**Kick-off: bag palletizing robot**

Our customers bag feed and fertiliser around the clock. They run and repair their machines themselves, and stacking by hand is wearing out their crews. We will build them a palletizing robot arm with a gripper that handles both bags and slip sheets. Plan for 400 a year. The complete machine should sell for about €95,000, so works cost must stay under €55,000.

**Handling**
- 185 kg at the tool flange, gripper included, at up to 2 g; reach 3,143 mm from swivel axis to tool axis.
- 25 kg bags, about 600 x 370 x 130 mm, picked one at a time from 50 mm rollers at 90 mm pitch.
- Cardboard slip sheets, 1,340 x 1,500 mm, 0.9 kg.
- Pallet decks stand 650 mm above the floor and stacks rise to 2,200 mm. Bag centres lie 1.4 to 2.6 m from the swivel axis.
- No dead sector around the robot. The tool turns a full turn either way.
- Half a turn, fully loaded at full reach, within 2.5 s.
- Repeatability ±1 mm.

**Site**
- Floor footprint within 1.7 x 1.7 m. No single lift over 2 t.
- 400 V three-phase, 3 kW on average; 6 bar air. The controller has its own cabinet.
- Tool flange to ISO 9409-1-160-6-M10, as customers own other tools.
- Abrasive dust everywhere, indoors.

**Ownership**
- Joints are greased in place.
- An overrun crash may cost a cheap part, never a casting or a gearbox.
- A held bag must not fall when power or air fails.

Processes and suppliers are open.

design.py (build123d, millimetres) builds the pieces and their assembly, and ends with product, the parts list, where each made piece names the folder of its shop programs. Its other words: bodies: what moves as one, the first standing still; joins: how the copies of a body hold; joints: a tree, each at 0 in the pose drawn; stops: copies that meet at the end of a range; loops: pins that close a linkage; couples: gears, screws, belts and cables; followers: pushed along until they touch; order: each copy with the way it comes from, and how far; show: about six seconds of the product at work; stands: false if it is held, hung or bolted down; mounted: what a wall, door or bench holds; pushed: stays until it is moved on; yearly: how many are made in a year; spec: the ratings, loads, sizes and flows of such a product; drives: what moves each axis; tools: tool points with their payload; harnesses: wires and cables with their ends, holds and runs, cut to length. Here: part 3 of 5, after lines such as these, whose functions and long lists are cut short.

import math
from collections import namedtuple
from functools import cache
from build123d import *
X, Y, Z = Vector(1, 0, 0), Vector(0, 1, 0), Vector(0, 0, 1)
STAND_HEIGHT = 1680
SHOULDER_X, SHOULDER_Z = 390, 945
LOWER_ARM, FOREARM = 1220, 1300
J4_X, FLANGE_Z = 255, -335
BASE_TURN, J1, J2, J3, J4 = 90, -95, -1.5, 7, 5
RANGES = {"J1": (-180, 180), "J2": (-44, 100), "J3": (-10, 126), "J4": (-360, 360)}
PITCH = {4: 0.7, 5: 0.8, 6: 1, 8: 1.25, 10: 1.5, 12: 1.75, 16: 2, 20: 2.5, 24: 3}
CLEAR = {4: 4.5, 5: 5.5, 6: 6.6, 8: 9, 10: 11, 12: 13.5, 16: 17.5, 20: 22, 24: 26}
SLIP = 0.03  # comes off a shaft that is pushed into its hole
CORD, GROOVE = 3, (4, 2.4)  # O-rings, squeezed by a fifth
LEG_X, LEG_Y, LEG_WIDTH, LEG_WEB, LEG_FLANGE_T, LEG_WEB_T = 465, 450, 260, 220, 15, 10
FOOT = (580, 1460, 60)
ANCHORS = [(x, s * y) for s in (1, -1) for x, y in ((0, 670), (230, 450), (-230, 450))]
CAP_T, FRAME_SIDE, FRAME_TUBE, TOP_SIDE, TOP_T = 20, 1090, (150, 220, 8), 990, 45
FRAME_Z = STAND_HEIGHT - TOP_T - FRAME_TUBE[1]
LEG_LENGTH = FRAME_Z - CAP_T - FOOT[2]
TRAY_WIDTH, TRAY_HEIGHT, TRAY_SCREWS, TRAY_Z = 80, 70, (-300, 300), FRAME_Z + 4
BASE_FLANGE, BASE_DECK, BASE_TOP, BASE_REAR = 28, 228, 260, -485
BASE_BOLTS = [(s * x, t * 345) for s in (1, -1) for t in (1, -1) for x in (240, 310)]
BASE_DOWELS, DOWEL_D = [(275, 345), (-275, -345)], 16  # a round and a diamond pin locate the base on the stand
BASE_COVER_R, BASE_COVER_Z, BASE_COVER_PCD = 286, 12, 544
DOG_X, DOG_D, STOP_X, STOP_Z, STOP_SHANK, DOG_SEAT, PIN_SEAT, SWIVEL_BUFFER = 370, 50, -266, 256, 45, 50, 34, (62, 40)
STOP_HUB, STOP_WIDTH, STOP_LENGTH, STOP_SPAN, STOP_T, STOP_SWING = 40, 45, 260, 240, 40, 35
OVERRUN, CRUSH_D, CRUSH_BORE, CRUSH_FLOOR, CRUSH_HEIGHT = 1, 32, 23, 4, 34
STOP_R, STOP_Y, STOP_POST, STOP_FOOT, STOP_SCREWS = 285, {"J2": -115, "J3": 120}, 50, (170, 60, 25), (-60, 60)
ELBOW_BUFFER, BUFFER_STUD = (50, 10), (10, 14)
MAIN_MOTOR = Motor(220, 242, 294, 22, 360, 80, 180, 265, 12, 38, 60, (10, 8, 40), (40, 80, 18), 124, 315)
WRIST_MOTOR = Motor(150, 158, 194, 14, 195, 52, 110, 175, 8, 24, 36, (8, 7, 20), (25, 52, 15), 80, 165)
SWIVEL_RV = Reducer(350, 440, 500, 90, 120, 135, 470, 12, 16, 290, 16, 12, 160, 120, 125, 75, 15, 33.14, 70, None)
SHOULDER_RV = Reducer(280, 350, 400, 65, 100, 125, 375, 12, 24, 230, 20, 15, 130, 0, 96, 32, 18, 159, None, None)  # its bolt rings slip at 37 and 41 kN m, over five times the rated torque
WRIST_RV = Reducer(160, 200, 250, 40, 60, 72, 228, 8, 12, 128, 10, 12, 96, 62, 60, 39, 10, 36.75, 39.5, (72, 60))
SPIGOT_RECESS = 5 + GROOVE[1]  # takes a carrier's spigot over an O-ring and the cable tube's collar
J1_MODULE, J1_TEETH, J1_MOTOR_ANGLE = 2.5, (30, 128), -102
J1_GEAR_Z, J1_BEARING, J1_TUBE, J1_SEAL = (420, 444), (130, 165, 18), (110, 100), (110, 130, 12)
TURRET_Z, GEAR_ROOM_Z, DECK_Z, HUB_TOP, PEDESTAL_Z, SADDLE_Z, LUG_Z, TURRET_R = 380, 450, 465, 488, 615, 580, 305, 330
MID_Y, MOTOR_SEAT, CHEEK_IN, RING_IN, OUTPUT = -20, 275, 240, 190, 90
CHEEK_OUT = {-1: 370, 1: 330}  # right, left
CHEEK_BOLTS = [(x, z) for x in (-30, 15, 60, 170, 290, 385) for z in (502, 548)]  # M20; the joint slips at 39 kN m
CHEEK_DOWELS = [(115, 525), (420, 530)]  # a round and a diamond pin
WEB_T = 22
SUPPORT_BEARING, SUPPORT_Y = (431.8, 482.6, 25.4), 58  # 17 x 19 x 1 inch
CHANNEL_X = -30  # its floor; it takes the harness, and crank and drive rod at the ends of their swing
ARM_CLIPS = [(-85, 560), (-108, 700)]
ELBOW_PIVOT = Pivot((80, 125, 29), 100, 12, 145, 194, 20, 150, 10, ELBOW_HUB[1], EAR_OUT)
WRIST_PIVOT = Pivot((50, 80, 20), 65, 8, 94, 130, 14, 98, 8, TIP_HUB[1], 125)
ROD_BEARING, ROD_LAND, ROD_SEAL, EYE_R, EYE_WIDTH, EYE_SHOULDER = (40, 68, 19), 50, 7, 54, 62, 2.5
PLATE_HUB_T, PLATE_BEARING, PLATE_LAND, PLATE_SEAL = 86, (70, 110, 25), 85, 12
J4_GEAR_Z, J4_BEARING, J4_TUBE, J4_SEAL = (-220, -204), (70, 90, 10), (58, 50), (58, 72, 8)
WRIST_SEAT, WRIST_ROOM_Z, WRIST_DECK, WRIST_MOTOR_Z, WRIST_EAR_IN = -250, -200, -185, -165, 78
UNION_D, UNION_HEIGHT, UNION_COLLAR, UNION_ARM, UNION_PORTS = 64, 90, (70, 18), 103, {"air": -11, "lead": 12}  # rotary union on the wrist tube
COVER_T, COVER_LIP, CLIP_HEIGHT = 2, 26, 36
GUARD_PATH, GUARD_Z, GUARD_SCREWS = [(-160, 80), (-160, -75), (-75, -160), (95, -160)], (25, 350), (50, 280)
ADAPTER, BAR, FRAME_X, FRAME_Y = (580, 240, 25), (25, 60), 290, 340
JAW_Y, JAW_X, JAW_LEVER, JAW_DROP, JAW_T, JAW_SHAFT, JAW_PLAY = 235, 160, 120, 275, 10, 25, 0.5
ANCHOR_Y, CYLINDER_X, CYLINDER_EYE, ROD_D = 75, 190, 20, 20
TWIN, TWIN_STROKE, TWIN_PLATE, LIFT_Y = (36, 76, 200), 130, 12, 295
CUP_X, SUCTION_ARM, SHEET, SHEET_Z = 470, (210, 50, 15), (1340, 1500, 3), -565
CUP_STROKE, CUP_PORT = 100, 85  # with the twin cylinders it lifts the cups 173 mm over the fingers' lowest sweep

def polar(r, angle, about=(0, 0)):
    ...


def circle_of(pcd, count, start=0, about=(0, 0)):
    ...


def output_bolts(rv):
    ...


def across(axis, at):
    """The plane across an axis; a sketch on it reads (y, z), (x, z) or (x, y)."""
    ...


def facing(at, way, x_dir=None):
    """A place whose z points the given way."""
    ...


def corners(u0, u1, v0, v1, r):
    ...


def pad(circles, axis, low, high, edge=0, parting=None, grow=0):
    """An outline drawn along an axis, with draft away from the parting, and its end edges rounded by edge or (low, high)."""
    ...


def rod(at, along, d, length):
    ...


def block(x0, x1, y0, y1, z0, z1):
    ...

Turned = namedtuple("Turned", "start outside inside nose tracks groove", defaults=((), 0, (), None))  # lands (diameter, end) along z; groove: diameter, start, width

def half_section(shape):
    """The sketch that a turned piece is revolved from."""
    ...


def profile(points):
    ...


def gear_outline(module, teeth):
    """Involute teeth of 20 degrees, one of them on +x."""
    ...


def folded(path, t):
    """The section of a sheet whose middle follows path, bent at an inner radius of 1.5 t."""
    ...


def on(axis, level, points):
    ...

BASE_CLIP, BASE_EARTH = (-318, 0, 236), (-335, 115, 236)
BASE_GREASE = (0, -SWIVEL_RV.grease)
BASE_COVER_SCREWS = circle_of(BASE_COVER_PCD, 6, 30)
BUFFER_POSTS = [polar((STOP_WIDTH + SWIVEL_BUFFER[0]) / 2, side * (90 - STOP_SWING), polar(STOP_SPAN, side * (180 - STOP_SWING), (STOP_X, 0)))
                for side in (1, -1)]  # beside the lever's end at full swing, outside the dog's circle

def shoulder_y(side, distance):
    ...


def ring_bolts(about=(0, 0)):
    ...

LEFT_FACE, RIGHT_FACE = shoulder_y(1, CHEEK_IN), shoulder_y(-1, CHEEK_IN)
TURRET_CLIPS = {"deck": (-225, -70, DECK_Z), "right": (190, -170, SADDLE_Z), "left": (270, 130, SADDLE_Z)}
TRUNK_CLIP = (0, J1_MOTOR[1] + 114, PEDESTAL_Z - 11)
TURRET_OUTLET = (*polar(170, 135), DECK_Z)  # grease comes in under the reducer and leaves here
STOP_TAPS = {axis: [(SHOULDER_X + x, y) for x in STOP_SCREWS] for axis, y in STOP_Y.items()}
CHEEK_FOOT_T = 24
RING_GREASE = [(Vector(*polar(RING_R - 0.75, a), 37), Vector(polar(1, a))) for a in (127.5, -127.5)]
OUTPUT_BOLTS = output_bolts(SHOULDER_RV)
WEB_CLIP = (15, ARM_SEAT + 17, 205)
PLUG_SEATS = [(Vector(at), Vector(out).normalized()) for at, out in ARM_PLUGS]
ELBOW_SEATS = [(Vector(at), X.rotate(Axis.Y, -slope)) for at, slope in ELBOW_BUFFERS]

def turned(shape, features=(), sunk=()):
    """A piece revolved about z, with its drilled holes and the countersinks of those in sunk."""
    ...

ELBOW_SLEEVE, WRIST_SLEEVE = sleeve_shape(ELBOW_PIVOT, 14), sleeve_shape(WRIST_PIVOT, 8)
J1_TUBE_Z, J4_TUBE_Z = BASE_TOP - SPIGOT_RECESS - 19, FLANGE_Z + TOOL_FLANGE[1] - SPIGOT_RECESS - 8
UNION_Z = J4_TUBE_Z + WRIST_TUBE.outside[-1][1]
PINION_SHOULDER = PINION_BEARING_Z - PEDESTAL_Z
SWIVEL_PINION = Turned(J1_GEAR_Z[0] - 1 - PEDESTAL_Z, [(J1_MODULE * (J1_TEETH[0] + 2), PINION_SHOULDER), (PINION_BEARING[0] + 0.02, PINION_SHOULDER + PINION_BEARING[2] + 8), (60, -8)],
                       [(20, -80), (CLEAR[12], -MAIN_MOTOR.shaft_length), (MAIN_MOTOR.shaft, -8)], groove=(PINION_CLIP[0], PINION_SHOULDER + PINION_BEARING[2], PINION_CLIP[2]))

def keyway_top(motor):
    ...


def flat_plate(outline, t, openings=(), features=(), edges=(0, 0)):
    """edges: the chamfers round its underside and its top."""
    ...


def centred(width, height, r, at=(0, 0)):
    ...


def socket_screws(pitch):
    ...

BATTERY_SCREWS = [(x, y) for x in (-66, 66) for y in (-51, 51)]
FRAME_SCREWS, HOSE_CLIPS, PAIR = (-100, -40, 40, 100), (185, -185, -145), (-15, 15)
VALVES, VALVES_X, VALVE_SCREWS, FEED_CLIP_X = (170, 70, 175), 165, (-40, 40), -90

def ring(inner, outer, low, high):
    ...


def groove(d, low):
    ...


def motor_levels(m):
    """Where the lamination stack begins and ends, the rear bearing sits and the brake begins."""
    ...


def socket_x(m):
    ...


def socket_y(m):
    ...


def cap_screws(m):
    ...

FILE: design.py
def make_motor_stator(m):
    start, end, rear, brake = motor_levels(m)
    room, seat = 0.42 * m.side, m.bearing[1] / 2
    with BuildPart() as stator:
        with BuildSketch():
            Rectangle(m.side, m.side)
            Circle(m.corner / 2, mode=Mode.INTERSECT)
            with Locations(circle_of(m.pcd, 4, 45)):
                Circle(CLEAR[m.bolt] / 2, mode=Mode.SUBTRACT)
        extrude(amount=m.flange)
        for low, high, less in ((m.flange, start, 0), (start, end, 3), (end, m.length, 0)):  # end shields and the stack between them
            with BuildSketch(Plane.XY.offset(low)):
                Rectangle(m.side - less, m.side - less)
                Rectangle(m.flats - less, m.flats - less, rotation=45, mode=Mode.INTERSECT)
            extrude(amount=high - low)
        revolve(half_section(Turned(-5, [(m.pilot - SLIP, 1)])), Axis.Z)
        add(block(m.side / 2 - 5, socket_x(m) + m.side / 10, socket_y(m) - m.side / 10, socket_y(m) + m.side / 10, m.socket - 10, m.socket + 22))  # angled power socket
        bore = m.bearing[0] / 2 + 0.3
        revolve(profile([(0, -6), (bore, -6), (bore, 6), (seat, 6), (seat, 6 + m.bearing[2]), (room, 6 + m.bearing[2]), (room, start), (m.bore / 2, start), (m.bore / 2, end), (room, end),
                         (room, rear), (seat, rear), (seat, brake), (room, brake), (room, m.length - 12), (12, m.length - 12), (12, m.length), (0, m.length)]), Axis.Z, mode=Mode.SUBTRACT)
        add([rod(a, Vector(b) - Vector(a), d, (Vector(b) - Vector(a)).length) for d, a, b in motor_taps(m)], mode=Mode.SUBTRACT)
        add(groove(m.pilot + 5, 0), mode=Mode.SUBTRACT)
    return stator.part


def motor_taps(m):
    sides = [(6, (*polar(m.side / 2, a), z), (*polar(m.side / 2 - 14, a), z)) for a in (0, 90) for z in GUARD_SCREWS] if m is MAIN_MOTOR else []
    return [(5, (*spot, m.length), (*spot, m.length - 10)) for spot in cap_screws(m)] + sides


def make_motor_winding(m):
    """The end turns of the twelve coils at one end of the stack."""
    inner, outer = m.bore / 2 + 3, 0.42 * m.side
    with BuildPart() as winding:
        add(ring(2 * inner, 2 * outer, 0, 4))
        with BuildSketch():
            with PolarLocations((inner + outer) / 2, 12):
                RectangleRounded(outer - inner - 4, 0.5 * inner, 6)
        extrude(amount=0.065 * m.length)
    return winding.part


def make_motor_rotor(m):
    start, end, rear, brake = motor_levels(m)
    with BuildPart() as rotor:
        revolve(half_section(Turned(-m.shaft_length, [(m.shaft, -6), (m.bearing[0], 6 + m.bearing[2]), (m.bearing[0] + 8, start), (m.bore - 2, end), (m.bearing[0] + 8, rear),
                                                      (m.bearing[0], m.length - 16), (14, m.length + 10), (0.3 * m.side, m.length + 12)])), Axis.Z)  # ends in the code disc
        add(ring(10, 0.6 * m.side, m.length - 24, m.length - 19))  # brake disc
        add(make_motor_key(m), mode=Mode.SUBTRACT)
        add(rod((0, 0, -m.shaft_length), Z, m.bolt, 2 * m.bolt), mode=Mode.SUBTRACT)
    return rotor.part


def make_motor_key(m):
    width, height, length = m.key
    with BuildPart() as key:
        with BuildSketch(Plane.YZ.offset(keyway_top(m) - 0.3 - height)):
            with Locations((0, -11 - length / 2)):
                SlotOverall(length, width, rotation=90)
        extrude(amount=height)
    return key.part


def make_motor_brake(m):
    """Magnet body, armature and pressure plate round the rotor's disc."""
    hub, disc, rim = m.bearing[0] / 2 + 12, 0.3 * m.side + 1, 0.42 * m.side
    with BuildPart() as brake:
        revolve(profile([(hub, motor_levels(m)[3]), (rim, motor_levels(m)[3]), (rim, m.length - 12), (hub, m.length - 12), (hub, m.length - 18.7), (disc, m.length - 18.7),
                         (disc, m.length - 24.3), (hub, m.length - 24.3)]), Axis.Z)
    return brake.part


def make_motor_encoder(m):
    with BuildPart() as encoder:
        add(ring(0.36 * m.side, 0.46 * m.side, m.length, m.length + 16))
        add(rod((0, 0, m.length + 16), Z, 0.5 * m.side, 1.6))  # its board
        with Locations((0, 0, m.length + 19)):
            Box(16, 16, 3)
            with PolarLocations(0.17 * m.side, 5):
                Box(7, 12, 3)
    return encoder.part


def make_motor_cap(m):
    r, top = m.side / 2 - 2, m.length + m.cap
    with BuildPart() as cap:
        add(pad([(0, 0, r)], "z", m.length, top - 4, (0, m.cap / 6), m.length))
        add(pad([(0, 0, 0.62 * r)], "z", top - 8, top, (0, 3)))
        add(block(r - 16, socket_x(m) + 11, -socket_y(m) - 11, -socket_y(m) + 11, m.length + 8, m.length + 34))  # angled M12 socket
        add(pad([(0, 0, r - 20)], "z", m.length - 1, top - 8, (0, 6)), mode=Mode.SUBTRACT)
        with BuildSketch(Plane.XY.offset(m.length + 8)):
            with PolarLocations(r + 1, 4, 45):
                SlotCenterToCenter(20, 14)
        extrude(amount=m.cap, mode=Mode.SUBTRACT)
        add([rod((*spot, m.length), Z, CLEAR[5], 8) for spot in cap_screws(m)], mode=Mode.SUBTRACT)
    return cap.part


# ---------------------------------------------------------------- bought: cycloidal reducers

ECCENTRIC = 1.5


def disc_room(rv):
    return round(0.3 * rv.length), round(0.76 * rv.length)


def race_d(rv):
    return rv.carrier + 0.6 * (rv.body - rv.carrier)


def race_width(rv):
    return round(0.18 * rv.length)


def output_taps(rv):
    return [(rv.out_bolt, (*spot, 0), (*spot, min(2 * rv.out_bolt, 32))) for spot in output_bolts(rv)]


def make_reducer_case(rv):
    low, high = disc_room(rv)
    with BuildPart() as case:
        revolve(half_section(Turned(3, [(rv.body, rv.flange_from), (rv.flange, rv.flange_to), (rv.body - SLIP, rv.length)],
                                    [(race_d(rv), low), (rv.carrier + 4, high), (race_d(rv), rv.length)])), Axis.Z)
        with Locations(on("z", rv.flange_to, circle_of(rv.pcd, rv.bolts))):
            Hole(CLEAR[rv.bolt] / 2)
        add(groove(rv.body + 2, rv.flange_to - GROOVE[1]), mode=Mode.SUBTRACT)
    return case.part


def make_reducer_carrier(rv, seat=None):
    low, high = disc_room(rv)
    with BuildPart() as carrier:
        revolve(half_section(Turned(-5, [(rv.spigot - SLIP, 0), (rv.carrier, low - race_width(rv) - 2), (rv.carrier + 8, low - race_width(rv) - 0.05), (rv.carrier, low)])), Axis.Z)
        revolve(half_section(Turned(high, [(rv.carrier, high + race_width(rv) + 0.05), (rv.carrier + 8, rv.length)])), Axis.Z)
        add([rod((*spot, low), Z, 0.16 * rv.carrier, high - low) for spot in circle_of(2 * rv.crank, 3, 60)])
        add([rod((*spot, low - 4), Z, round(0.07 * rv.carrier), rv.length) for spot in circle_of(2 * rv.crank, 3)], mode=Mode.SUBTRACT)
        add([rod(a, Z, d, b[2]) for d, a, b in output_taps(rv)], mode=Mode.SUBTRACT)
        if seat:
            add([rod((0, 0, -6), Z, rv.bore, rv.length + 6), rod((0, 0, rv.length), -Z, seat[1], seat[2])], mode=Mode.SUBTRACT)
            add([rod((*spot, -6), Z, 6, low + 7) for spot in circle_of(2 * rv.grease, 3)], mode=Mode.SUBTRACT)  # grease ways to the discs
        else:
            add(rod((0, 0, high), Z, 2 * rv.sun + 2, rv.length), mode=Mode.SUBTRACT)
        if rv.dowel:
            add(rod((*polar(*rv.dowel), 0), Z, 6, 9), mode=Mode.SUBTRACT)
    return carrier.part


def disc_t(rv):
    return (disc_room(rv)[1] - disc_room(rv)[0]) / 2


def make_cycloid_disc(rv):
    lobes, r = 39, 0.492 * rv.carrier
    with BuildPart() as disc:
        with BuildSketch():
            rim = [polar(r + 0.008 * rv.carrier * math.sin(k * math.pi / 2), 90 * k / lobes) for k in range(4 * lobes + 1)]
            add(Face(Wire([Edge.make_three_point_arc(*rim[k:k + 3]) for k in range(0, 4 * lobes, 2)])))
            Circle(max(rv.bore, 2 * rv.sun) / 2 + 3, mode=Mode.SUBTRACT)
            with PolarLocations(rv.crank, 3):
                Circle(0.06 * rv.carrier, mode=Mode.SUBTRACT)
            with PolarLocations(rv.crank, 3, 60):
                Circle(0.08 * rv.carrier + ECCENTRIC + 0.5, mode=Mode.SUBTRACT)
        extrude(amount=disc_t(rv) - 0.5)
    return disc.part


def make_reducer_crankshaft(rv):
    """Two eccentrics, half a turn apart, and the spur wheel at its pitch circle."""
    low = disc_room(rv)[0]
    with BuildPart() as shaft:
        add(rod((0, 0, low - 4), Z, round(0.07 * rv.carrier), rv.length - low + 8))
        add([rod((s * ECCENTRIC, 0, low + k * disc_t(rv)), Z, 0.12 * rv.carrier, disc_t(rv)) for k, s in enumerate((1, -1))])
        add(rod((0, 0, rv.length + 3), Z, 2 * (rv.crank - rv.sun) - 0.6, rv.spur))
    return shaft.part


def make_main_bearing(rv):
    with BuildPart() as bearing:
        revolve(half_section(Turned(0, [(race_d(rv), race_width(rv))], [(rv.carrier + 0.1, race_width(rv))])), Axis.Z)
    return bearing.part


def make_input_gear():
    m, rv, face = MAIN_MOTOR, SHOULDER_RV, MOTOR_SEAT - OUTPUT
    with BuildPart() as gear:
        revolve(half_section(Turned(-m.shaft_length - 10, [(54, rv.length + 2 - face), (2 * rv.sun, rv.length + rv.spur + 4 - face), (56, -8)], [(CLEAR[12], -m.shaft_length), (m.shaft, -8)])), Axis.Z)
        add(block(0, keyway_top(m), -m.key[0] / 2, m.key[0] / 2, 3 - m.shaft_length, 0), mode=Mode.SUBTRACT)
    return gear.part


def make_centre_gear(rv, bearing, module, teeth, wheel, top, bore):
    with BuildPart() as gear:
        with BuildSketch(Plane.XY.offset(wheel[0])):
            add(gear_outline(module, teeth))
        extrude(amount=wheel[1] - wheel[0])
        revolve(half_section(Turned(rv.length - bearing[2] + 0.5, [(bearing[0], rv.length), (bearing[0] + 5, rv.length + 3), (2 * rv.sun, wheel[0] + 2), (bearing[0] + 5, top),
                                                                   (bearing[0], top + bearing[2] - 0.5)])), Axis.Z)
        Hole(bore / 2)
    return gear.part


# ---------------------------------------------------------------- bought: standard parts

@cache
def make_cap_screw(size, length):
    """ISO 4762"""
    head = {4: 7, 5: 8.5, 6: 10, 8: 13, 10: 16}.get(size, 1.5 * size)
    with BuildPart() as screw:
        revolve(profile([(0, -length), (size / 2 - 0.5, -length), (size / 2, 0.5 - length), (size / 2, 0), (head / 2, 0), (head / 2, 0.9 * size), (head / 2 - 0.09 * size, size), (0, size)]), Axis.Z)
        with BuildSketch(Plane.XY.offset(size)):
            RegularPolygon({4: 3, 5: 4, 6: 5, 8: 6, 10: 8, 12: 10, 16: 14, 20: 17}[size] / 2, 6, major_radius=False)
        extrude(amount=-0.55 * size, mode=Mode.SUBTRACT)
    return screw.part


@cache
def make_sunk_screw(size, length):
    """ISO 10642"""
    with BuildPart() as screw:
        revolve(profile([(0, -length), (size / 2 - 0.5, -length), (size / 2, 0.5 - length), (size / 2, -0.62 * size), (1.12 * size, 0), (0, 0)]), Axis.Z)
        with BuildSketch():
            RegularPolygon({6: 4, 8: 5, 10: 6}[size] / 2, 6, major_radius=False)
        extrude(amount=-0.4 * size, mode=Mode.SUBTRACT)
    return screw.part


def make_dowel(d, length):
    return turned(Turned(0, [(d, length)]))


def make_diamond_pin(d, length):
    """Its shank is p6. Its upper half is g6, is relieved on four sides to below the joint face, and bears only along x."""
    with BuildPart() as pin:
        revolve(half_section(Turned(0, [(d + 0.03, length / 2), (d - 0.01, length)])), Axis.Z)
        with BuildSketch(Plane.XY.offset(length / 2 - 0.5)):
            Circle(d)
            Polygon((0.58 * d, 0), (0, 0.42 * d), (-0.58 * d, 0), (0, -0.42 * d), align=None, mode=Mode.SUBTRACT)
        extrude(amount=length, mode=Mode.SUBTRACT)
    return pin.part


def make_set_screw(size, length):
    """ISO 4026"""
    with BuildPart() as screw:
        revolve(profile([(0, -length), (0.38 * size, -length), (size / 2, 0.12 * size - length), (size / 2, 0), (0, 0)]), Axis.Z)
        with BuildSketch():
            RegularPolygon(size / 4, 6, major_radius=False)
        extrude(amount=-0.45 * size, mode=Mode.SUBTRACT)
    return screw.part


def make_ball_ring(size, outer):
    """One ring of a deep-groove ball bearing; the inner one carries the balls."""
    d, big, width = size
    mid, ball = (d + big) / 4, min(0.15 * (big - d), 0.36 * width)
    with BuildPart() as race:
        with BuildSketch(Plane.XZ):
            r0, r1 = (mid + 0.55 * ball, big / 2) if outer else (d / 2, mid - 0.55 * ball)
            Polygon((r0, 0), (r1, 0), (r1, width), (r0, width), align=None)
            with Locations((mid, width / 2)):
                RegularPolygon(ball + 0.04 * outer, 8, major_radius=False, rotation=22.5, mode=Mode.SUBTRACT if outer else Mode.ADD)
        revolve(axis=Axis.Z)
    return race.part


def make_taper_ring(size, outer):
    """The cup, or the cone with its rollers. The cup's back is at z = 0, and so is the cone's front rib: in series 320 of ISO 355, B equals T."""
    d, big, width = size
    rib, small, large, cup = d / 2 + 0.19 * (big - d), d / 2 + 0.32 * (big - d), big / 2 - 0.06 * (big - d), 0.76 * width
    with BuildPart() as race:
        revolve(profile([(small, 0), (big / 2 - 0.8, 0), (big / 2, 0.8), (big / 2, cup), (large, cup)] if outer else
                        [(d / 2, 0), (rib, 0), (rib, 1), (small + (large - small) / cup - 0.04, 1), (large - 0.04, cup), (small, width), (d / 2 + 0.8, width), (d / 2, width - 0.8)]), Axis.Z)
    return race.part


def make_lip_seal(d, big, width):
    wall = min(2, (big - d) / 6)
    with BuildPart() as seal:
        revolve(profile([(big / 2, 0), (big / 2, width), (big / 2 - wall, width), (big / 2 - wall, wall), (d / 2 + 1.6 * wall, wall), (d / 2 + wall, 0.8 * width),
                         (d / 2, 0.8 * width), (d / 2, 0.6 * width), (d / 2 + 0.5 * wall, 0)]), Axis.Z)
    return seal.part


def make_clip(bundle):
    """A rubber-lined clamp on an M8 stud; the bundle runs along x."""
    with BuildPart() as clip:
        add(rod((0, 0, -11), Z, 8, 12))
        with BuildSketch():
            RegularPolygon(8.5, 6, major_radius=False)
        extrude(amount=CLIP_HEIGHT - bundle / 2 - 2)
        add(rod((-11, 0, CLIP_HEIGHT), X, bundle + 10, 22))
        add(block(-9, 9, -3, 3, CLIP_HEIGHT, CLIP_HEIGHT + bundle / 2 + 13))
        add(rod((-12, 0, CLIP_HEIGHT), X, bundle, 24), mode=Mode.SUBTRACT)
    return clip.part


def make_grease_nipple():
    with BuildPart() as nipple:
        revolve(profile([(1, -8), (5, -8), (5, 0), (3.5, 5), (2.4, 8), (3.25, 10), (1.6, 13), (1, 13)]), Axis.Z)
        with BuildSketch():
            RegularPolygon(6, 6, major_radius=False)
            Circle(2, mode=Mode.SUBTRACT)
        extrude(amount=5)
    return nipple.part


def make_circlip(inner, outer, t):
    with BuildPart() as circlip:
        add(ring(inner, outer, 0, t))
        add(block(0, outer, -4, 4, 0, t), mode=Mode.SUBTRACT)
    return circlip.part


def make_buffer(d, height):
    with BuildPart() as buffer:
        add(pad([(0, 0, d / 2)], "z", 0, height, (0, 3)))
        add(rod((0, 0, 0), -Z, *BUFFER_STUD))
    return buffer.part


ELBOW_MOUTH = (24, 0, 26)


def make_grease_elbow():
    reach, _, height = ELBOW_MOUTH
    with BuildPart() as elbow:
        add([rod((0, 0, 0), -Z, 10, 10), block(-7, 7, -7, 7, 0, height + 7), rod((0, 0, height), X, 12, reach)])
        add([rod((0, 0, -10), Z, 5, height + 13), rod((0, 0, height), X, 4, reach)], mode=Mode.SUBTRACT)
    return elbow.part


def make_o_ring(d):
    with BuildPart() as seal:
        with Locations((0, 0, GROOVE[1] / 2)):
            Torus((d + CORD) / 2, CORD / 2)
    return seal.part


def make_elbow_end_cap():
    d = ELBOW_SLEEVE.inside[-1][0]
    return turned(Turned(0, [(d, 12)], [(0, 2), (d - 6, 12)]))


def make_anchor():
    """What stands above the floor of a bonded M20 anchor, with washer and nut; its length in the concrete is left off"""
    with BuildPart() as anchor:
        revolve(half_section(Turned(0, [(20, FOOT[2]), (44, FOOT[2] + 4), (20, FOOT[2] + 62)])), Axis.Z)
        with BuildSketch(Plane.XY.offset(FOOT[2] + 4)):
            RegularPolygon(15, 6, major_radius=False)
        extrude(amount=18)
    return anchor.part


def make_tray():
    wire, length = 4, FRAME_SIDE - 60
    with BuildPart() as tray:
        add([block(-length / 2, length / 2, y, y + wire, z, z + wire) for y, z in ((0, TRAY_HEIGHT), (25, 0), (51, 0), (TRAY_WIDTH - wire, 35), (TRAY_WIDTH - wire, TRAY_HEIGHT))])
        add([block(x - 2, x + 2, 0, TRAY_WIDTH, 0, TRAY_HEIGHT) - block(x - 3, x + 3, wire, TRAY_WIDTH - wire, wire, TRAY_HEIGHT + 1) for x in range(-500, 501, 100)])
        add([block(x - 15, x + 15, 0, wire, 25, 55) for x in TRAY_SCREWS])
        add([rod((x, 0, 40), Y, CLEAR[6], wire) for x in TRAY_SCREWS], mode=Mode.SUBTRACT)
    return tray.part


def make_panel_socket(pitch):
    with BuildPart() as socket:
        add(pad(centred(45, pitch + 11, 4), "z", 0, 4))
        add(pad(centred(43, pitch - 10, 4), "z", 4, 28))
        add(pad(centred(33, pitch - 20, 3), "z", -14, 0))
        with Locations(on("z", 4, socket_screws(pitch))):
            Hole(CLEAR[4] / 2)
    return socket.part


HOOD_END = 128


def make_plug_hood(pitch):
    with BuildPart() as hood:
        add(pad(centred(43, pitch - 10, 6), "z", 28, HOOD_END - 30, (0, 5)))
        with BuildSketch(Plane.XY.offset(HOOD_END - 30)):
            RegularPolygon(18, 6)
        extrude(amount=30)
    return hood.part


CELL, CELL_SPOTS = (34, 61), [(x, 0) for x in (-54, -18, 18, 54)]  # IEC LR20


def make_battery_case():
    with BuildPart() as case:
        add(pad(centred(156, 124, 10), "z", 0, 40))
        add(pad([(0, 0, 9)], "z", -10, 0))
        add([block(x - 17.2, x + 17.2, -CELL[1] / 2, CELL[1] / 2, 5.8, 41) for x, _ in CELL_SPOTS], mode=Mode.SUBTRACT)
        with Locations(on("z", 40, BATTERY_SCREWS)):
            Hole(CLEAR[4] / 2)
    return case.part


def make_battery_lid():
    return flat_plate(centred(156, 124, 10), 5, [[(*spot, CLEAR[4] / 2)] for spot in BATTERY_SCREWS])


AIR_UNION = Turned(-22, [(16, 0), (18, 48)], [(6, 48)])
GREASE_UNION = Turned(-22, [(16, 0), (18, 14)], [(4, 2), (10, 14)])
TOOL_SOCKET = Turned(-22, [(12, -12), (16, 12), (12, 22)])


def make_bulkhead(shape):
    with BuildPart() as union:
        revolve(half_section(shape), Axis.Z)
        with BuildSketch():
            RegularPolygon(12, 6, major_radius=False)
            Circle(6, mode=Mode.SUBTRACT)
        extrude(amount=10)
    return union.part


UNION_SET = [(Vector(*polar(UNION_COLLAR[0] / 2, a), -11), Vector(polar(1, a))) for a in (135, -135)]
UNION_FITTING, UNION_ARM_T = 14, 1.5


def make_union_rotor():
    """Its collar is set on the end of the wrist tube, at z = 0; hose and lead leave through the tube."""
    d, depth = UNION_COLLAR
    with BuildPart() as rotor:
        revolve(half_section(Turned(-depth, [(d, 6), (40, UNION_HEIGHT - 20)], [(J4_TUBE[0] + 0.05, 0), (0, UNION_HEIGHT - 20)])), Axis.Z)
        add([rod((UNION_PORTS["air"], 0, 0), -Z, 14, UNION_FITTING), rod((UNION_PORTS["lead"], 0, 0), -Z, 10, UNION_FITTING)])
        add([rod(at, -out, 5, 8) for at, out in UNION_SET], mode=Mode.SUBTRACT)
    return rotor.part


def make_union_stator():
    """A springy arm keeps it from turning, and leaves it centred by its own bearings."""
    foot = WRIST_DECK - UNION_Z + UNION_ARM_T / 2
    with BuildPart() as stator:
        extrude(Plane.XZ * folded([(-25, 16), (-66, 16), (-66, foot), (-UNION_ARM - 10, foot)], UNION_ARM_T), 10, both=True)
        revolve(half_section(Turned(7, [(UNION_D, UNION_HEIGHT)], [(40.1, UNION_HEIGHT - 19), (0, UNION_HEIGHT)])), Axis.Z)
        add([rod((UNION_PORTS["air"], 0, UNION_HEIGHT), Z, 14, UNION_FITTING), rod((UNION_PORTS["lead"], 0, UNION_HEIGHT), Z, 10, UNION_FITTING)])
        add(rod((-UNION_ARM, 0, foot - 2), Z, CLEAR[6], 4), mode=Mode.SUBTRACT)
    return stator.part


def make_union_nut():
    with BuildPart() as nut:
        with BuildSketch():
            RegularPolygon(11, 6, major_radius=False)
            Circle(8, mode=Mode.SUBTRACT)
        extrude(amount=8)
    return nut.part


# ---------------------------------------------------------------- bought: pneumatics

CYLINDER_LENGTH = math.hypot(JAW_Y + ANCHOR_Y, JAW_LEVER)
JAW_STROKE = 70
JAW_PORTS = (45, 215)


def make_jaw_cylinder():
    """A round cylinder of 50 mm bore; z runs from the rear eye along the barrel."""
    with BuildPart() as barrel:
        revolve(half_section(Turned(26, [(57, 62), (53, 198), (57, 236), (32, 250)])), Axis.Z)
        add(pad([(0, 0, 16), (0, 24, 16)], "x", -CYLINDER_EYE / 2, CYLINDER_EYE / 2))
        add([rod((-18, 0, z), -X, 13, 22) for z in JAW_PORTS])
        add([rod((-20, 0, 0), X, 16, 40), rod((0, 0, 90), Z, 50, JAW_STROKE + 24), rod((0, 0, 100), Z, 16, 200)], mode=Mode.SUBTRACT)
    return barrel.part


def make_jaw_piston():
    with BuildPart() as piston:
        revolve(half_section(Turned(90, [(49.9, 114), (15.9, CYLINDER_LENGTH - 50), (19, CYLINDER_LENGTH - 12)])), Axis.Z)
        add(rod((-CYLINDER_EYE / 2, 0, CYLINDER_LENGTH), X, 34, CYLINDER_EYE))
        add(rod((-20, 0, CYLINDER_LENGTH), X, 16, 40), mode=Mode.SUBTRACT)
    return piston.part


TWIN_PORTS, TWIN_RODS, FITTING = (-75, -170), (-22, 22), 14


def make_twin_body():
    """A twin-rod cylinder; x = 0 is its mounting face and z = 0 its top."""
    t, width, length = TWIN
    with BuildPart() as body:
        add(pad(corners(0, t, -width / 2, width / 2, 3), "z", -length, 0))
        add([rod((t / 2, width / 2, z), Y, 12, FITTING) for z in TWIN_PORTS])
        for y in TWIN_RODS:
            add([rod((t / 2, y, -20), -Z, 25, TWIN_STROKE + 16), rod((t / 2, y, -30), -Z, 14, length)], mode=Mode.SUBTRACT)
        add([rod((0, 0, z - BAR[1] / 2), X, CLEAR[8], t) for z in PAIR], mode=Mode.SUBTRACT)
    return body.part


def twin_taps():
    return [(6, (TWIN[0] / 2, y, -TWIN[2] - 2 - TWIN_PLATE), (TWIN[0] / 2, y, -TWIN[2] - 2)) for y in (-8, 8)]


def make_twin_rods():
    t, width, length = TWIN
    with BuildPart() as rods:
        add(pad(corners(1, t - 1, -width / 2, width / 2, 3), "z", -length - 2 - TWIN_PLATE, -length - 2))
        for y in TWIN_RODS:
            add([rod((t / 2, y, -20), -Z, 24.9, 16), rod((t / 2, y, -30), -Z, 13.92, length - 26)])
        add([rod(a, Z, d, TWIN_PLATE) for d, a, b in twin_taps()], mode=Mode.SUBTRACT)
    return rods.part


ARM_TOP = -ADAPTER[2] - TWIN[2] - 2 - TWIN_PLATE - TWIN_STROKE
STEM = SHEET_Z + 34 - ARM_TOP


def make_cup_cylinder():
    """Air drives its hollow rod out against a spring, and works the ejector in the rod."""
    with BuildPart() as barrel:
        revolve(half_section(Turned(-60, [(20, -18), (24, 0), (30, CUP_PORT - 10), (12, CUP_PORT)], [(10, -50), (16, CUP_STROKE - 34), (4, CUP_PORT)])), Axis.Z)
    return barrel.part


def make_cup_stem():
    return turned(Turned(STEM - 10, [(10, STEM), (9.92, -50), (15.9, -34)], [(5, -34)]))


def make_suction_cup():
    neck = 9.7 / 2  # stretched by 3 % over its stem
    with BuildPart() as cup:
        revolve(profile([(neck, 0), (14, 0), (14, -8), (30, -14), (18, -21), (38, -34), (34, -34), (13, -21), (24, -14), (neck, -10)]), Axis.Z)
    return cup.part


VALVE_SOCKET, VALVE_INLET = ((-VALVES[0] / 2 - FITTING, 15, z) for z in (80, 45))

# What ports 4 and 2 of each station feed: both ends of one cylinder from a 5/2 valve, or two cups from a double 3/2 valve
STATIONS = [("press 2", "press 2"), ("jaw 2", "jaw 2"), ("lift 4", "lift 4"), ("cup 4", "cup 3"), ("lift 3", "lift 3"),
            ("press 1", "press 1"), ("jaw 1", "jaw 1"), ("lift 2", "lift 2"), ("cup 2", "cup 1"), ("lift 1", "lift 1")]
STATION_PITCH, VALVE_WIDTH, VALVE_Z, MANIFOLD_T = 16, 14, (-65, 90), 30
REGULATOR_T, REGULATOR_KNOB = 15, (10, 10)


def station_x(k):
    return STATION_PITCH * (k - (len(STATIONS) - 1) / 2)


def valve_port(k):
    return station_x(k // 2), -12, 44 + 20 * (k % 2)


def valve_ports(*users):
    """The ports that feed these cylinders, in their order."""
    return [k for user in users for k, fed in enumerate(sum(STATIONS, ())) if fed == user]


def valve_taps():
    return [(8, (x, 0, 0), (x, 18, 0)) for x in VALVE_SCREWS]


def make_valve_block():
    """Ten valves on one manifold, each behind its two ports; those of the twin cylinders sit on regulator plates. y = 0 is its mounting face."""
    width, depth, height = VALVES
    with BuildPart() as valves:
        add(pad(corners(-width / 2, width / 2, -75, height - 75, 5), "y", 0, MANIFOLD_T))
        for k, (user, _) in enumerate(STATIONS):
            x, regulated = station_x(k), user.startswith(("press", "lift"))
            add(block(x - VALVE_WIDTH / 2, x + VALVE_WIDTH / 2, MANIFOLD_T, depth if regulated else depth - REGULATOR_T, *VALVE_Z))
            if regulated:
                add(rod((x, MANIFOLD_T + REGULATOR_T / 2, VALVE_Z[1]), Z, *REGULATOR_KNOB))
        add([rod(valve_port(k), Y, 11, 12) for k in range(2 * len(STATIONS))] + [rod(spot, X, 14, FITTING) for spot in (VALVE_SOCKET, VALVE_INLET)])
        add([rod(a, Y, d, 18) for d, a, b in valve_taps()], mode=Mode.SUBTRACT)
    return valves.part


# ---------------------------------------------------------------- pieces

YELLOW, DARK, LIGHT, BLACK = "#f2cf0c paint", "#3b3f42 paint", "#d3d8d4 paint", "black paint"
IRON, A356, S235, CRMO, C45, ALU, STAINLESS, DC01 = ("ductile iron", "aluminium A356", "mild steel S235", "alloy steel 42CrMo4", "steel C45", "aluminium 6061-T6",
                                                     "stainless steel 304", "steel DC01")
PIECES = {}


def made(material, finish, *names, folder=None):
    PIECES.update({name: {"folder": folder or name.lower().replace(" ", "_"), "material": material, "finish": finish} for name in names})


def bought(name, what, finish=None, grams=None, taps=(), studs=(), **more):
    threads = [{"male": male, "d": d, "pitch": PITCH[d], "from": list(a), "to": list(b)} for male, group in ((False, taps), (True, studs)) for d, a, b in group]
    PIECES[name] = {key: value for key, value in dict(bought=what, finish=finish, grams=grams, threads=threads, **more).items() if value}


made(S235, LIGHT, "Foot plate", "Leg flange", "Leg web", "Leg cap", "Frame beam", "Top plate")
made(IRON, DARK, "Base")
made(IRON, YELLOW, "Turret", "Left cheek", "Lower arm", "Crank")
made(A356, YELLOW, "Forearm", "Forearm tip", "Drive rod", "Rear rod", "Front rod", "Elbow plate", "Wrist housing")
made(A356, YELLOW, "Right reducer ring", folder="reducer_ring")
made(A356, BLACK, "Left reducer ring", folder="reducer_ring")
made(CRMO, "blackened steel", "Elbow trunnion", "Elbow shaft", "Wrist trunnion", "Fork pin", "Lug pin", "Stop dog", "Stop pin", "End disc")
made(S235, DARK, "Stop lever", "Shoulder buffer")
made("structural steel S355", YELLOW, "Stop block")
made(C45, "blackened steel", "Elbow sleeve", "Wrist sleeve", "Seal spacer", "Fork sleeve", "Rod spacer", "Plate spacer", "Swivel tube", "Wrist tube", "Tool flange", "Guard spacer")
made(CRMO, YELLOW, "Pin washer", "Fork washer")
made("case-hardening steel 16MnCr5", "steel", "Swivel pinion", "Wrist pinion")
made(ALU, BLACK, "Plate cap")
made(ALU, YELLOW, "Cable post")
made(S235, DARK, "Connector plate")
made(S235, BLACK, "Fork bracket")
made(DC01, BLACK, "Motor guard")
made(DC01, DARK, "Base cover")
made(DC01, YELLOW, "Cable cover", "Wrist cover", "Tool bracket")
made(ALU, "aluminium", "Adapter plate", "Centring ring", "Side bar", "End bar", "Suction arm")
made(ALU, "#b3a377 paint", "Press plate")

made(STAINLESS, "stainless steel", "Jaw arm", "Jaw shaft", "Jaw tie", "Finger bar", "Finger", "Anchor stud", "Jaw stud", "Jaw collar")
made("stainless spring steel 301", "stainless steel", "Elbow shim", "Wrist shim")

for kind, m, what, grams in (("Main", MAIN_MOTOR, "AC servo motor 400 V 5.5 kW, 53 N m and 28 A at stall, 140 N m peak, 4000 rpm at most, with 24 V spring brake and absolute encoder", (24000, 2000, 11000, 4500, 350, 450, 180)),
                             ("Wrist", WRIST_MOTOR, "AC servo motor 400 V 2 kW, 12 N m and 6.5 A at stall, 36 N m peak, 4000 rpm at most, with 24 V spring brake and absolute encoder", (7000, 500, 3000, 1500, 250, 180, 65))):
    bought(f"{kind} motor stator", what, BLACK, grams[0], motor_taps(m))
    for part, finish, weight in zip(("winding", "rotor", "brake", "encoder", "cap"), ("copper", "steel", "zinc steel", "green plastic", "#d3141e plastic"), grams[1:]):
        bought(f"{kind} motor {part}", what, finish, weight, [(m.bolt, (0, 0, -m.shaft_length), (0, 0, 2 * m.bolt - m.shaft_length))] if part == "rotor" else ())
    for part in ("inner ring", "outer ring"):
        bought(f"{kind} motor {part}", what, "steel", grams[6])
    bought(f"{kind} motor key", "parallel key DIN 6885 A {} x {} x {}".format(*m.key), "steel")
for kind, rv, what, grams in (("Swivel", SWIVEL_RV, "hollow cycloidal reducer, RV-400C size, 33.14 to 1", (36000, 45000, 8000, 1800, 4000, 200, 12000)),
                              ("Shoulder", SHOULDER_RV, "cycloidal reducer, RV-700N size, 159 to 1", (27000, 29000, 8000, 1900, 2900, 150, 800)),
                              ("Wrist", WRIST_RV, "hollow cycloidal reducer, RV-100C size, 36.75 to 1", (7500, 5200, 1500, 220, 600, 50, 2000))):
    for part, finish, weight in zip(("case", "carrier", "disc", "crankshaft", "bearing", "seal", "gear"), ("blackened steel", *["steel"] * 4, "brown rubber", "steel"), grams):
        bought(f"{kind} reducer {part}", what, finish, weight, output_taps(rv) if part == "carrier" else (), material="rubber FKM" if part == "seal" else None)
    for part in ("inner ring", "outer ring") * bool(rv.bore):
        bought(f"{kind} centre {part}", what, "steel")
for name, what, *grams in (("Swivel gear", "ball bearing 61826, 130 x 165 x 18", 520, 420), ("Wrist gear", "ball bearing 61814, 70 x 90 x 10", 80, 60),
                           ("Support", "sealed thin-section ball bearing 431.8 x 482.6 x 25.4", 2800, 2200), ("Elbow", "tapered roller bearing 32016, 80 x 125 x 29", 940, 330),
                           ("Plate", "tapered roller bearing 32014, 70 x 110 x 25", 620, 220), ("Tip", "tapered roller bearing 32010, 50 x 80 x 20", 270, 100),
                           ("Rod", "tapered roller bearing 32008, 40 x 68 x 19", 200, 75), ("Pinion", "sealed ball bearing 6013, 65 x 100 x 18", 240, 200)):
    for part, weight in zip(("inner ring", "outer ring"), grams):
        bought(f"{name} {part}", what, "steel", weight)
O_RINGS = {"Main motor O-ring": MAIN_MOTOR.pilot + 5, "Wrist motor O-ring": WRIST_MOTOR.pilot + 5,
           "Swivel O-ring": SWIVEL_RV.body + 2, "Shoulder O-ring": SHOULDER_RV.body + 2, "Wrist O-ring": WRIST_RV.body + 2,
           "Swivel spigot O-ring": SWIVEL_RV.spigot - 7, "Wrist spigot O-ring": WRIST_RV.spigot - 7}
for name, d in O_RINGS.items():
    bought(name, f"O-ring {d} x {CORD}, NBR", "black rubber", material="rubber NBR")
bought("Grease nipple", "grease nipple DIN 71412 A M10", "zinc steel", studs=[(10, (0, 0, 0), (0, 0, -8))])
bought("Grease elbow", "elbow compression fitting M10 for 6 mm grease hose", "zinc steel", 45, studs=[(10, (0, 0, 0), (0, 0, -10))])
bought("Grease union", "bulkhead compression fitting for 6 mm grease hose, tapped M10", "zinc steel", 55, [(10, (0, 0, 14), (0, 0, 2))], [(16, (0, 0, 0), (0, 0, -20))])
bought("Pinion circlip", "circlip DIN 471, 65 x 2.5", "blackened steel", 20)
bought("Rod circlip", "circlip DIN 472, 68 x 2.5", "blackened steel", 16)
bought("Swivel buffer", "hollow polyurethane buffer {} x {} for a {} mm post, 95 Shore A".format(*SWIVEL_BUFFER, DOG_D), "black plastic", 50, material="TPU")
bought("Elbow buffer", "polyurethane stop buffer {} x {}, 95 Shore A, on a steel disc with M10 stud".format(*ELBOW_BUFFER), "#d9c36a plastic", 70,
       studs=[(BUFFER_STUD[0], (0, 0, 0), (0, 0, -BUFFER_STUD[1]))])
ROTARY_UNION = "rotary union with slip ring: one air passage for 8 mm hose at 10 bar, four circuits of 2 A at 240 V with leads, endless rotation to 250 rpm"
bought("Union stator", ROTARY_UNION, "black anodised aluminium", 520)
bought("Union rotor", ROTARY_UNION, "aluminium", 380, [(5, tuple(at), tuple(at - out * 6)) for at, out in UNION_SET])
SEALS = {"Swivel tube seal": J1_SEAL, "Wrist tube seal": J4_SEAL, "Elbow seal": (ELBOW_PIVOT.land, ELBOW_PIVOT.bearing[1], ELBOW_PIVOT.seal), "Plate seal": (PLATE_LAND, PLATE_BEARING[1], PLATE_SEAL),
         "Tip seal": (WRIST_PIVOT.land, WRIST_PIVOT.bearing[1], WRIST_PIVOT.seal), "Rod seal": (ROD_LAND, ROD_BEARING[1], ROD_SEAL)}
for name, size in SEALS.items():  # drawn as they sit, without the oversize of case and lip; so are dowels and bushes
    bought(name, "radial lip seal {} x {} x {}, FKM".format(*size), "brown rubber", material="rubber FKM")
CLIPS = {"Trunk clip": 32, "Arm clip": 18, "Motor clip": 17, "Tool clip": 12, "Hose clip": 14}
for name, bundle in CLIPS.items():
    bought(name, f"rubber-lined cable clamp {bundle} mm with M8 stud", "black plastic", 60, studs=[(8, (0, 0, 0), (0, 0, -11))])
bought("Elbow end cap", "rubber-coated bore end cap 115 x 12", "black rubber", 90)
bought("Anchor", "bonded floor anchor M20 with nut and washer", "zinc steel", 420)
bought("Cable tray", "wire-mesh cable tray 80 x 70", "zinc steel", 1100)
for names, what, grams in ((("Power socket", "Power hood"), "heavy-duty connector Han 24 B, 500 V: four 3-pole 40 A modules, two 6-pole 16 A modules, earth terminal on the frame", (380, 480)),
                           (("Panel socket", "Plug hood"), "heavy-duty connector Han 16 B with insert Han 40 D, 10 A 250 V", (260, 330))):
    for name, weight in zip(names, grams):
        bought(name, what, "#8d9194 paint", weight)
bought("Battery case", "battery case for four LR20 cells", "black plastic", 240)
bought("Battery lid", "battery case for four LR20 cells", "black plastic", 90)
bought("Cell", "alkaline cell LR20 1.5 V", "#c9a227 paint", 140)
bought("Air union", "bulkhead push-in union, 10 to 8 mm hose", "nickel", 80, studs=[(16, (0, 0, 0), (0, 0, -20))])
bought("Tool union", "bulkhead push-in union, 8 mm hose", "nickel", 75, studs=[(16, (0, 0, 0), (0, 0, -20))])
bought("Tool socket", "M12 panel feed-through, 4 poles, 4 A", "nickel", 45, studs=[(16, (0, 0, 0), (0, 0, -12))])
bought("Union nut", "thin M16 lock nut of a bulkhead fitting", "nickel", 14, [(16, (0, 0, 0), (0, 0, 8))])
bought("Jaw bush", "flanged sintered bronze bush 25 x 32 x 25", "bronze", 70)
bought("Stud washer", "large washer ISO 7093 for M8", "stainless steel", 6)
bought("Jaw cylinder", "double-acting air cylinder, bore 50, stroke 70, 6 bar", "#34373c paint", 1050)
bought("Jaw piston", "double-acting air cylinder, bore 50, stroke 70, 6 bar", "chrome", 480)
bought("Twin cylinder", "double-acting twin-rod air cylinder, bore 25, stroke 130, 6 bar", "aluminium", 900)
bought("Twin rods", "double-acting twin-rod air cylinder, bore 25, stroke 130, 6 bar", "chrome", 480, twin_taps())
bought("Cup cylinder", "spring-return air cylinder with hollow rod and vacuum ejector, bore 16, stroke 100, 6 bar", BLACK, 190, studs=[(24, (0, 0, 0), (0, 0, -18))])
bought("Cup stem", "spring-return air cylinder with hollow rod and vacuum ejector, bore 16, stroke 100, 6 bar", "chrome", 75)
bought("Suction cup", "bellows suction cup 76 mm", "black rubber", 30, material="rubber NBR")
bought("Valve block", "IO-Link valve terminal 24 V 10 W, ten stations: eight latching 5/2 valves, six of them on regulator plates, two double 3/2 valves, normally closed, and an inlet check valve",
       "#30343f plastic", 2200, valve_taps())
bought("Slip sheet", "cardboard slip sheet", "#a5814c paint", 900, material="card", prop=True)


BASE = Pos(0, 0, STAND_HEIGHT) * Rot(0, 0, BASE_TURN)
TURRET = BASE * Rot(0, 0, J1)
HUB = TURRET * Pos(SHOULDER_X, 0, SHOULDER_Z)
ARM, CRANK = HUB * Rot(0, J2, 0), HUB * Rot(0, J3, 0)
ELBOW = ARM * Pos(0, 0, LOWER_ARM) * Rot(0, -J2, 0)
FORE = ELBOW * Rot(0, J3, 0)
WRIST = FORE * Pos(FOREARM, 0, 0) * Rot(0, -J3, 0)
TOOL = WRIST * Pos(J4_X, 0, FLANGE_Z) * Rot(0, 0, J4)


def point(frame, *at):
    return [round(v, 4) for v in (frame * Pos(*at)).position]


def way(frame, along=Z):
    return [round(v, 6) for v in (frame * Pos(along)).position - frame.position]


def pivot(frame, spot, y=0):
    return frame * Pos(spot[0], y, spot[1])


UP, DOWN, LEFT, RIGHT = [0, 0, 1], [0, 0, -1], way(TURRET, Y), way(TURRET, -Y)

# ---------------------------------------------------------------- the copies, in the order of assembly

PLACES, BODIES, JOINS, JOINTS, LOOPS, COUPLES, DRIVES, SCREWS = {}, {"stand": []}, [], [], [], [], [], {}
ORDER = []
benches = [ORDER]


def copies(name, body, *places):
    known = PLACES.setdefault(name, [])
    names = [f"{name}-{len(known) + k + 1}" for k in range(len(places))]
    known += places
    BODIES.setdefault(body, []).extend(names)
    return names


def put(names, source=None, travel=0):
    benches[-1].append({"put": list(names), **({"from": source, "travel": travel} if source else {})})
    return names


def fit(name, body, place, source=None, travel=100, **joined):
    """One copy, the way it comes from, and what it is pressed into, welded or clamped to."""
    [copy] = put(copies(name, body, place), source, travel)
    JOINS.extend([copy, other, how] for how, others in joined.items() for other in ([others] if isinstance(others, str) else others))
    return copy


def screws(name, size, length, body, frame, spots, out=Z, sunk=False, finish="blackened steel"):
    """Class 12.9 where blackened, 10.9 where sunk and 8.8 where plated; all go in with a locking and sealing compound."""
    SCREWS[name] = (make_sunk_screw if sunk else make_cap_screw, size, length)
    bought(name, f"{'ISO10642' if sunk else 'ISO4762'} M{size}x{length}", finish)
    put(copies(name, body, *(frame * facing(spot, out) for spot in spots)), way(frame, out), length + 5)


def onward(*moves):
    """Adds straight moves, each a direction and a length, to the way out of the last step."""
    step = benches[-1][-1]
    step["path"] = [[v * length for v in along] for along, length in ((step.pop("from"), step.pop("travel")), *moves)]


def aside():
    benches.append([])


def bring(name, source, travel):
    work = benches.pop()
    ORDER.append({"group": name, "steps": work})
    put([f"@{name}"], source, travel)


def pin_pair(names, body, frame, spots, out, travel, seat):
    """A round pin locates; a diamond pin, which bears only across the line between the two, clocks."""
    for name, spot in zip(names, spots):
        fit(name, body, frame * facing(spot, out, out.cross(spots[1] - spots[0])), way(frame, out), travel, press=seat)


def hinge(name, on_body, moves, frame, axis=Y, **more):
    JOINTS.append({"name": name, "type": "hinge", "on": on_body, "moves": moves, "at": point(frame, 0, 0, 0), "axis": way(frame, axis), **more})


def bearing(name, place, inner_body, outer_body, source=None, travel=60, shaft=None, housing=None):
    inner, outer = put(copies(f"{name} inner ring", inner_body, place) + copies(f"{name} outer ring", outer_body, place), source or way(place), travel)
    JOINS.extend([race, seat, "press"] for race, seat in ((inner, shaft), (outer, housing)) if seat)


def reducer(axis, kind, rv, case_body, case_place, carrier_body, carrier_place, source, travel, centre=None):
    """A reducer as it is delivered, with an O-ring laid into its flange. centre: its centre gear's place, the size of that gear's bearings, and the upper one's place.
    The gear is pressed into the lower bearing on a bench, with the carrier lying on the press table."""
    low, high = disc_room(rv)
    aside()
    parts = [*copies(f"{kind} reducer case", case_body, case_place), *copies(f"{kind} reducer carrier", carrier_body, carrier_place),
             *copies(f"{kind} reducer crankshaft", carrier_body, *(carrier_place * Pos(spot) for spot in circle_of(2 * rv.crank, 3))),
             *copies(f"{kind} reducer disc", carrier_body, carrier_place * Pos(ECCENTRIC, 0, low), carrier_place * Pos(-ECCENTRIC, 0, low + disc_t(rv) + 0.5)),
             *copies(f"{kind} reducer bearing", case_body, case_place * Pos(0, 0, low - race_width(rv)), case_place * Pos(0, 0, high)),
             *copies(f"{kind} reducer seal", case_body, case_place * Pos(0, 0, 3))]
    if centre:
        gear_place, size, upper_place = centre
        seat = carrier_place * Pos(0, 0, rv.length - size[2])
        parts += copies(f"{kind} centre outer ring", carrier_body, seat) + copies(f"{kind} centre inner ring", f"{axis} gear", seat)
    put(parts)
    if centre:
        aside()
        parts.append(fit(f"{kind} reducer gear", f"{axis} gear", gear_place, press=parts[-1]))
        bearing(f"{kind} gear", upper_place, f"{axis} gear", case_body, shaft=parts[-1])
        bring(f"{kind.lower()} centre gear", UP, 60)
    fit(f"{kind} O-ring", case_body, case_place * Pos(0, 0, rv.flange_to - GROOVE[1]), way(case_place), 60)
    bring(f"{axis} reducer", source, travel)
    return parts


def grease_inlet(body, frame, at, out):
    fit("Grease nipple", body, frame * facing(at, out), way(frame, out), 15)


def grease_outlet(body, frame, at, out):
    screws("Grease plug", 10, 12, body, frame, [at], out, finish="zinc steel")


def buffer(name, body, frame, at, out):
    return fit(name, body, frame * facing(at, out), way(frame, out), BUFFER_STUD[1] + 2)


def bulkhead(name, body, place, t):
    fit(name, body, place, way(place), 30)
    fit("Union nut", body, place * Pos(0, 0, -t - 8), way(place, -Z), 30)


def output_seal(rv):
    return rv.carrier, race_d(rv), disc_room(rv)[0] - race_width(rv) - 5.5


def supported_pinion(gear, rotor, body, place):
    """The J1 pinion, with the bearing that takes its tooth force 31 mm from the mesh."""
    aside()
    wheel = fit(gear, rotor, place)
    bearing("Pinion", place * Pos(0, 0, PINION_SHOULDER), rotor, body, travel=170, shaft=wheel)
    fit("Pinion circlip", rotor, place * Pos(0, 0, SWIVEL_PINION.groove[1]), UP, 150, snap=wheel)
    bring("swivel pinion", DOWN, 70)
    return wheel


def motor(axis, kind, m, body, place, gear, screw, screw_z, turn=0, travel=120):
    """A motor with its gear keyed on, built aside and screwed to its seat. Gives stator, rotor and gear."""
    start, end, rear, _ = motor_levels(m)
    rotor, spun, out = f"{axis} rotor", place * Rot(0, 0, turn), way(place)
    aside()
    parts = put([*copies(f"{kind} motor stator", body, place), *copies(f"{kind} motor rotor", rotor, spun),
                 *copies(f"{kind} motor winding", body, place * facing((0, 0, start), -Z), place * Pos(0, 0, end)),
                 *copies(f"{kind} motor outer ring", body, place * Pos(0, 0, 6), place * Pos(0, 0, rear)),
                 *copies(f"{kind} motor inner ring", rotor, place * Pos(0, 0, 6), place * Pos(0, 0, rear)),
                 *(copy for part in ("brake", "encoder", "cap") for copy in copies(f"{kind} motor {part}", body, place))])
    screws("Encoder cap screw", 5, 16, body, place, on("z", m.length + 8, cap_screws(m)))
    fit(f"{kind} motor key", rotor, spun, way(spun, X), 20)
    wheel = fit(gear, rotor, spun, way(place, -Z), m.shaft_length + 10) if axis != "J1" else supported_pinion(gear, rotor, body, spun)
    screws(*screw, rotor, place, [(0, 0, screw_z)], -Z)
    fit(f"{kind} motor O-ring", body, place, way(place, -Z), 220)
    bring(f"{axis} motor", out, travel)
    for spot in on("z", m.flange, circle_of(m.pcd, 4, 45)):
        screws(f"{kind} motor screw", m.bolt, 40 if m is MAIN_MOTOR else 30, body, place, [spot])
    hinge(rotor, body, rotor, place, Z)
    return *parts[:2], wheel


def axis_range(name, now):
    """The controller's limits; on J1, J2 and J3 the buffers stand behind them."""
    return [limit - now for limit in RANGES[name]]


def drive(joint, by, rated, peak, speed, **more):
    DRIVES.append({"joint": joint, "by": list(by[:2]), "rated": rated, "peak": peak, "speed": speed, **more})


HOLDS = {}


def clip(hold, name, body, frame, at, out, along, travel=15):
    place = frame * facing(at, out, along)
    HOLDS[hold] = {"by": fit(name, body, place, way(place), travel), "at": point(place, 0, 0, CLIP_HEIGHT), "along": way(place, X)}


# Stand: MAG-welded, painted as one
feet, caps = [], []
for x in (LEG_X, -LEG_X):
    feet.append(fit("Foot plate", "stand", Pos(x, 0, 0), UP if feet else None))
    for y in (LEG_Y, -LEG_Y):
        leg = Plane((x, y, FOOT[2] + LEG_LENGTH / 2), x_dir=Z, z_dir=Y).location
        web = fit("Leg web", "stand", leg, UP, weld=feet[-1])
        flanges = [fit("Leg flange", "stand", leg * Pos(0, 0, s * (LEG_WEB + LEG_FLANGE_T) / 2), [0, s, 0], weld=[web, feet[-1]]) for s in (1, -1)]
        caps.append(fit("Leg cap", "stand", Pos(x, y, FRAME_Z - CAP_T / 2), UP, weld=flanges))
beams = []
for k, under in enumerate(((0, 2), (2, 3), (3, 1), (1, 0))):
    beams.append(fit("Frame beam", "stand", Rot(0, 0, 90 * k) * Pos(0, (FRAME_SIDE - FRAME_TUBE[0]) / 2, FRAME_Z + FRAME_TUBE[1] / 2), UP, 250,
                     weld=[caps[i] for i in under] + beams[-1:] + (beams[:1] if k == 3 else [])))
top = fit("Top plate", "stand", BASE * Pos(0, 0, -TOP_T), UP, weld=beams)
bought("Base dowel", f"ISO2338 {DOWEL_D}x40", "steel")
bought("Diamond pin", f"hardened diamond locating pin {DOWEL_D} x 40", "steel", 55)
pin_pair(("Base dowel", "Diamond pin"), "stand", BASE, on("z", -20, BASE_DOWELS), Z, 40, top)
anchors = []
for s in (1, -1):
    row = copies("Anchor", "stand", *(Pos(x + dx, dy, 0) for x in (LEG_X, -LEG_X) for dx, dy in ANCHORS if s * dy > 0))
    ORDER.append({"put": row, "path": [[0, 0, 70], [0, s * 400, 0]]})
    anchors += row
TRAYS = [Rot(0, 0, turn) * Pos(0, FRAME_SIDE / 2, TRAY_Z) for turn in (180, 270)]
for place in TRAYS:
    fit("Cable tray", "stand", place, way(place, Y))
    screws("Cover screw", 6, 12, "stand", place, [(x, 4, 40) for x in TRAY_SCREWS], Y)

# Swivel: the reducer, with its centre gear, is screwed under the turret, and then to the base from below
GREASE_ELBOW = BASE * facing((*BASE_GREASE, BASE_DECK - 2), -Z, -X)
aside()
base = fit("Base", "stand", BASE)
STOPS = []
for swing, spot in zip((-STOP_SWING, STOP_SWING), BUFFER_POSTS):
    post = fit("Stop dog", "stand", BASE * Pos(*spot, STOP_Z), UP, press=base)
    STOPS.append({"joint": "J1 stop", "at": swing, "between": ["Stop lever-1", fit("Swivel buffer", "stand", BASE * Pos(*spot, STOP_Z), UP, press=post)]})
clip("base", "Trunk clip", "stand", BASE, BASE_CLIP, -Z, X)
screws("Earth screw", 6, 10, "stand", BASE, [Vector(BASE_EARTH) - Z], -Z, finish="zinc steel")
fit("Grease elbow", "stand", GREASE_ELBOW, DOWN, 15)
# The turret's dog swings this lever aside on to a buffer, so that J1 has a whole turn and no more
lever = fit("Stop lever", "stop lever", BASE * Pos(STOP_X, 0, STOP_Z), UP)
fit("Stop pin", "stand", BASE * Pos(STOP_X, 0, STOP_Z), UP, press=base)
fit("Swivel tube", "stand", BASE * Pos(0, 0, J1_TUBE_Z), UP, press=base)
fit("Swivel spigot O-ring", "stand", BASE * Pos(0, 0, BASE_TOP - SPIGOT_RECESS), UP, 260)
aside()
turret = fit("Turret", "turret", TURRET)
fit("Swivel tube seal", "turret", TURRET * facing((0, 0, GEAR_ROOM_Z + J1_BEARING[2] + J1_SEAL[2] + 1), -Z), DOWN, 200, press=turret)
swivel = reducer("J1", "Swivel", SWIVEL_RV, "turret", TURRET * Pos(0, 0, BASE_TOP), "stand", BASE * Pos(0, 0, BASE_TOP), DOWN, 200,
                 (TURRET * Pos(0, 0, BASE_TOP) * Rot(0, 0, J1_MOTOR_ANGLE), J1_BEARING, TURRET * Pos(0, 0, GEAR_ROOM_Z)))
centre_gear = swivel[-1]
screws("Swivel case screw", 12, 50, "turret", TURRET, on("z", BASE_TOP + SWIVEL_RV.flange_from, circle_of(SWIVEL_RV.pcd, SWIVEL_RV.bolts)), -Z)
grease_outlet("turret", TURRET, TURRET_OUTLET, Z)
dog = fit("Stop dog", "turret", TURRET * facing((DOG_X, 0, LUG_Z), -Z), DOWN, 50, press=turret)
bring("turret", UP, 260)
screws("Swivel output screw", 16, 60, "stand", BASE, on("z", BASE_DECK, output_bolts(SWIVEL_RV)), -Z)
fit("Base cover", "stand", BASE * Pos(0, 0, BASE_COVER_Z - COVER_T), DOWN, 30)
screws("Cover screw", 6, 12, "stand", BASE, on("z", BASE_COVER_Z - COVER_T, BASE_COVER_SCREWS), -Z)
bring("swivel", UP, 100)
screws("Base bolt", 20, 60, "stand", BASE, on("z", BASE_FLANGE, BASE_BOLTS), finish="zinc steel")
hinge("J1", "stand", "turret", TURRET * Pos(0, 0, BASE_TOP + 60), Z, range=axis_range("J1", J1))
hinge("J1 gear", "turret", "J1 gear", TURRET * Pos(0, 0, GEAR_ROOM_Z), Z)
hinge("J1 stop", "stand", "stop lever", BASE * Pos(STOP_X, 0, STOP_Z + STOP_T / 2), Z, range=[-STOP_SWING, STOP_SWING])
clip("trunk", "Trunk clip", "turret", TURRET, TRUNK_CLIP, Y, Z)
for hold, spot in TURRET_CLIPS.items():
    clip(hold, "Motor clip", "turret", TURRET, spot, Z, Y)
for axis, y in STOP_Y.items():
    fit("Stop block", "turret", TURRET * Pos(SHOULDER_X, 0, SADDLE_Z) * across("y", y + STOP_FOOT[1] / 2).location, UP)
    screws("Stop block screw", 20, 55, "turret", TURRET, on("z", SADDLE_Z + STOP_FOOT[2], STOP_TAPS[axis]))
    for s in (1, -1):
        place = HUB * facing((s * STOP_POST / 2, y, -STOP_R), X * s)
        fit("Shoulder buffer", "turret", place, way(place), 20)
        screws("Cover screw", 6, 12, "turret", place, [(0, 0, CRUSH_FLOOR)])


# Shoulder: each reducer is screwed to its ring and to its link, then the ring goes on to the spigot of its cheek
def shoulder_reducer(axis, side, ring_name, link, frame):
    out, y = Y * side, shoulder_y(side, OUTPUT)
    seat = HUB * facing((0, shoulder_y(side, RING_IN), 0), out)
    fit(ring_name, "turret", seat)
    for port, spot in zip((grease_inlet, grease_outlet), RING_GREASE[::side]):
        port("turret", seat, *spot)
    case = HUB * facing((0, y, 0), out)
    parts = reducer(axis, "Shoulder", SHOULDER_RV, "turret", case, link.lower(), frame * facing((0, y, 0), out), way(HUB, -out), 80)
    screws("Shoulder case screw", 12, 70, "turret", case, on("z", SHOULDER_RV.flange_from, circle_of(SHOULDER_RV.pcd, SHOULDER_RV.bolts)), -Z)
    fit(link, link.lower(), frame, way(HUB, -out), 160)
    screws("Shoulder output screw", SHOULDER_RV.out_bolt, 50, link.lower(), frame, on("y", y - side * WEB_T, OUTPUT_BOLTS), -out)
    return parts


def spigot_seal(side):
    fit("Shoulder O-ring", "turret", HUB * facing((0, shoulder_y(side, CHEEK_IN), 0), Y * -side), way(HUB, Y * -side), 20)


def ring_screws(name, side):
    screws(name, 16, CHEEK_OUT[side] - CHEEK_IN + 10, "turret", HUB, on("y", shoulder_y(side, CHEEK_OUT[side] - 20), ring_bolts()), Y * side)


spigot_seal(-1)
aside()
right = shoulder_reducer("J2", -1, "Right reducer ring", "Lower arm", ARM)
clip("web", "Arm clip", "lower arm", ARM, WEB_CLIP, Y, Z)
for hold, spot in zip(("back", "crotch"), ARM_CLIPS):
    clip(hold, "Arm clip", "lower arm", ARM, (CHANNEL_X - 4, *spot), -X, Z, 120)
for seat in ELBOW_SEATS:
    buffer("Elbow buffer", "lower arm", ARM, *seat)
for at, out in PLUG_SEATS:
    screws("Blanking screw", 8, 10, "lower arm", ARM, [at], out)
bring("lower arm", LEFT, 15)
onward((UP, 600))
ring_screws("Right ring screw", -1)
bought("Cheek dowel", "ISO2338 16x40", "steel")
pin_pair(("Cheek dowel", "Diamond pin"), "turret", TURRET, on("y", LEFT_FACE - 20, CHEEK_DOWELS), Y, 40, turret)
aside()
left = shoulder_reducer("J3", 1, "Left reducer ring", "Crank", CRANK)
bearing("Support", HUB * facing((0, SUPPORT_Y + 1, 0), Y), "crank", "lower arm", RIGHT, shaft="Crank-1")
bring("crank", LEFT, 400)
aside()
fit("Left cheek", "turret", TURRET)
spigot_seal(1)
bring("left cheek", LEFT, 200)
screws("Cheek foot screw", 20, 55, "turret", TURRET, on("y", LEFT_FACE + CHEEK_FOOT_T, CHEEK_BOLTS), Y)
ring_screws("Left ring screw", 1)
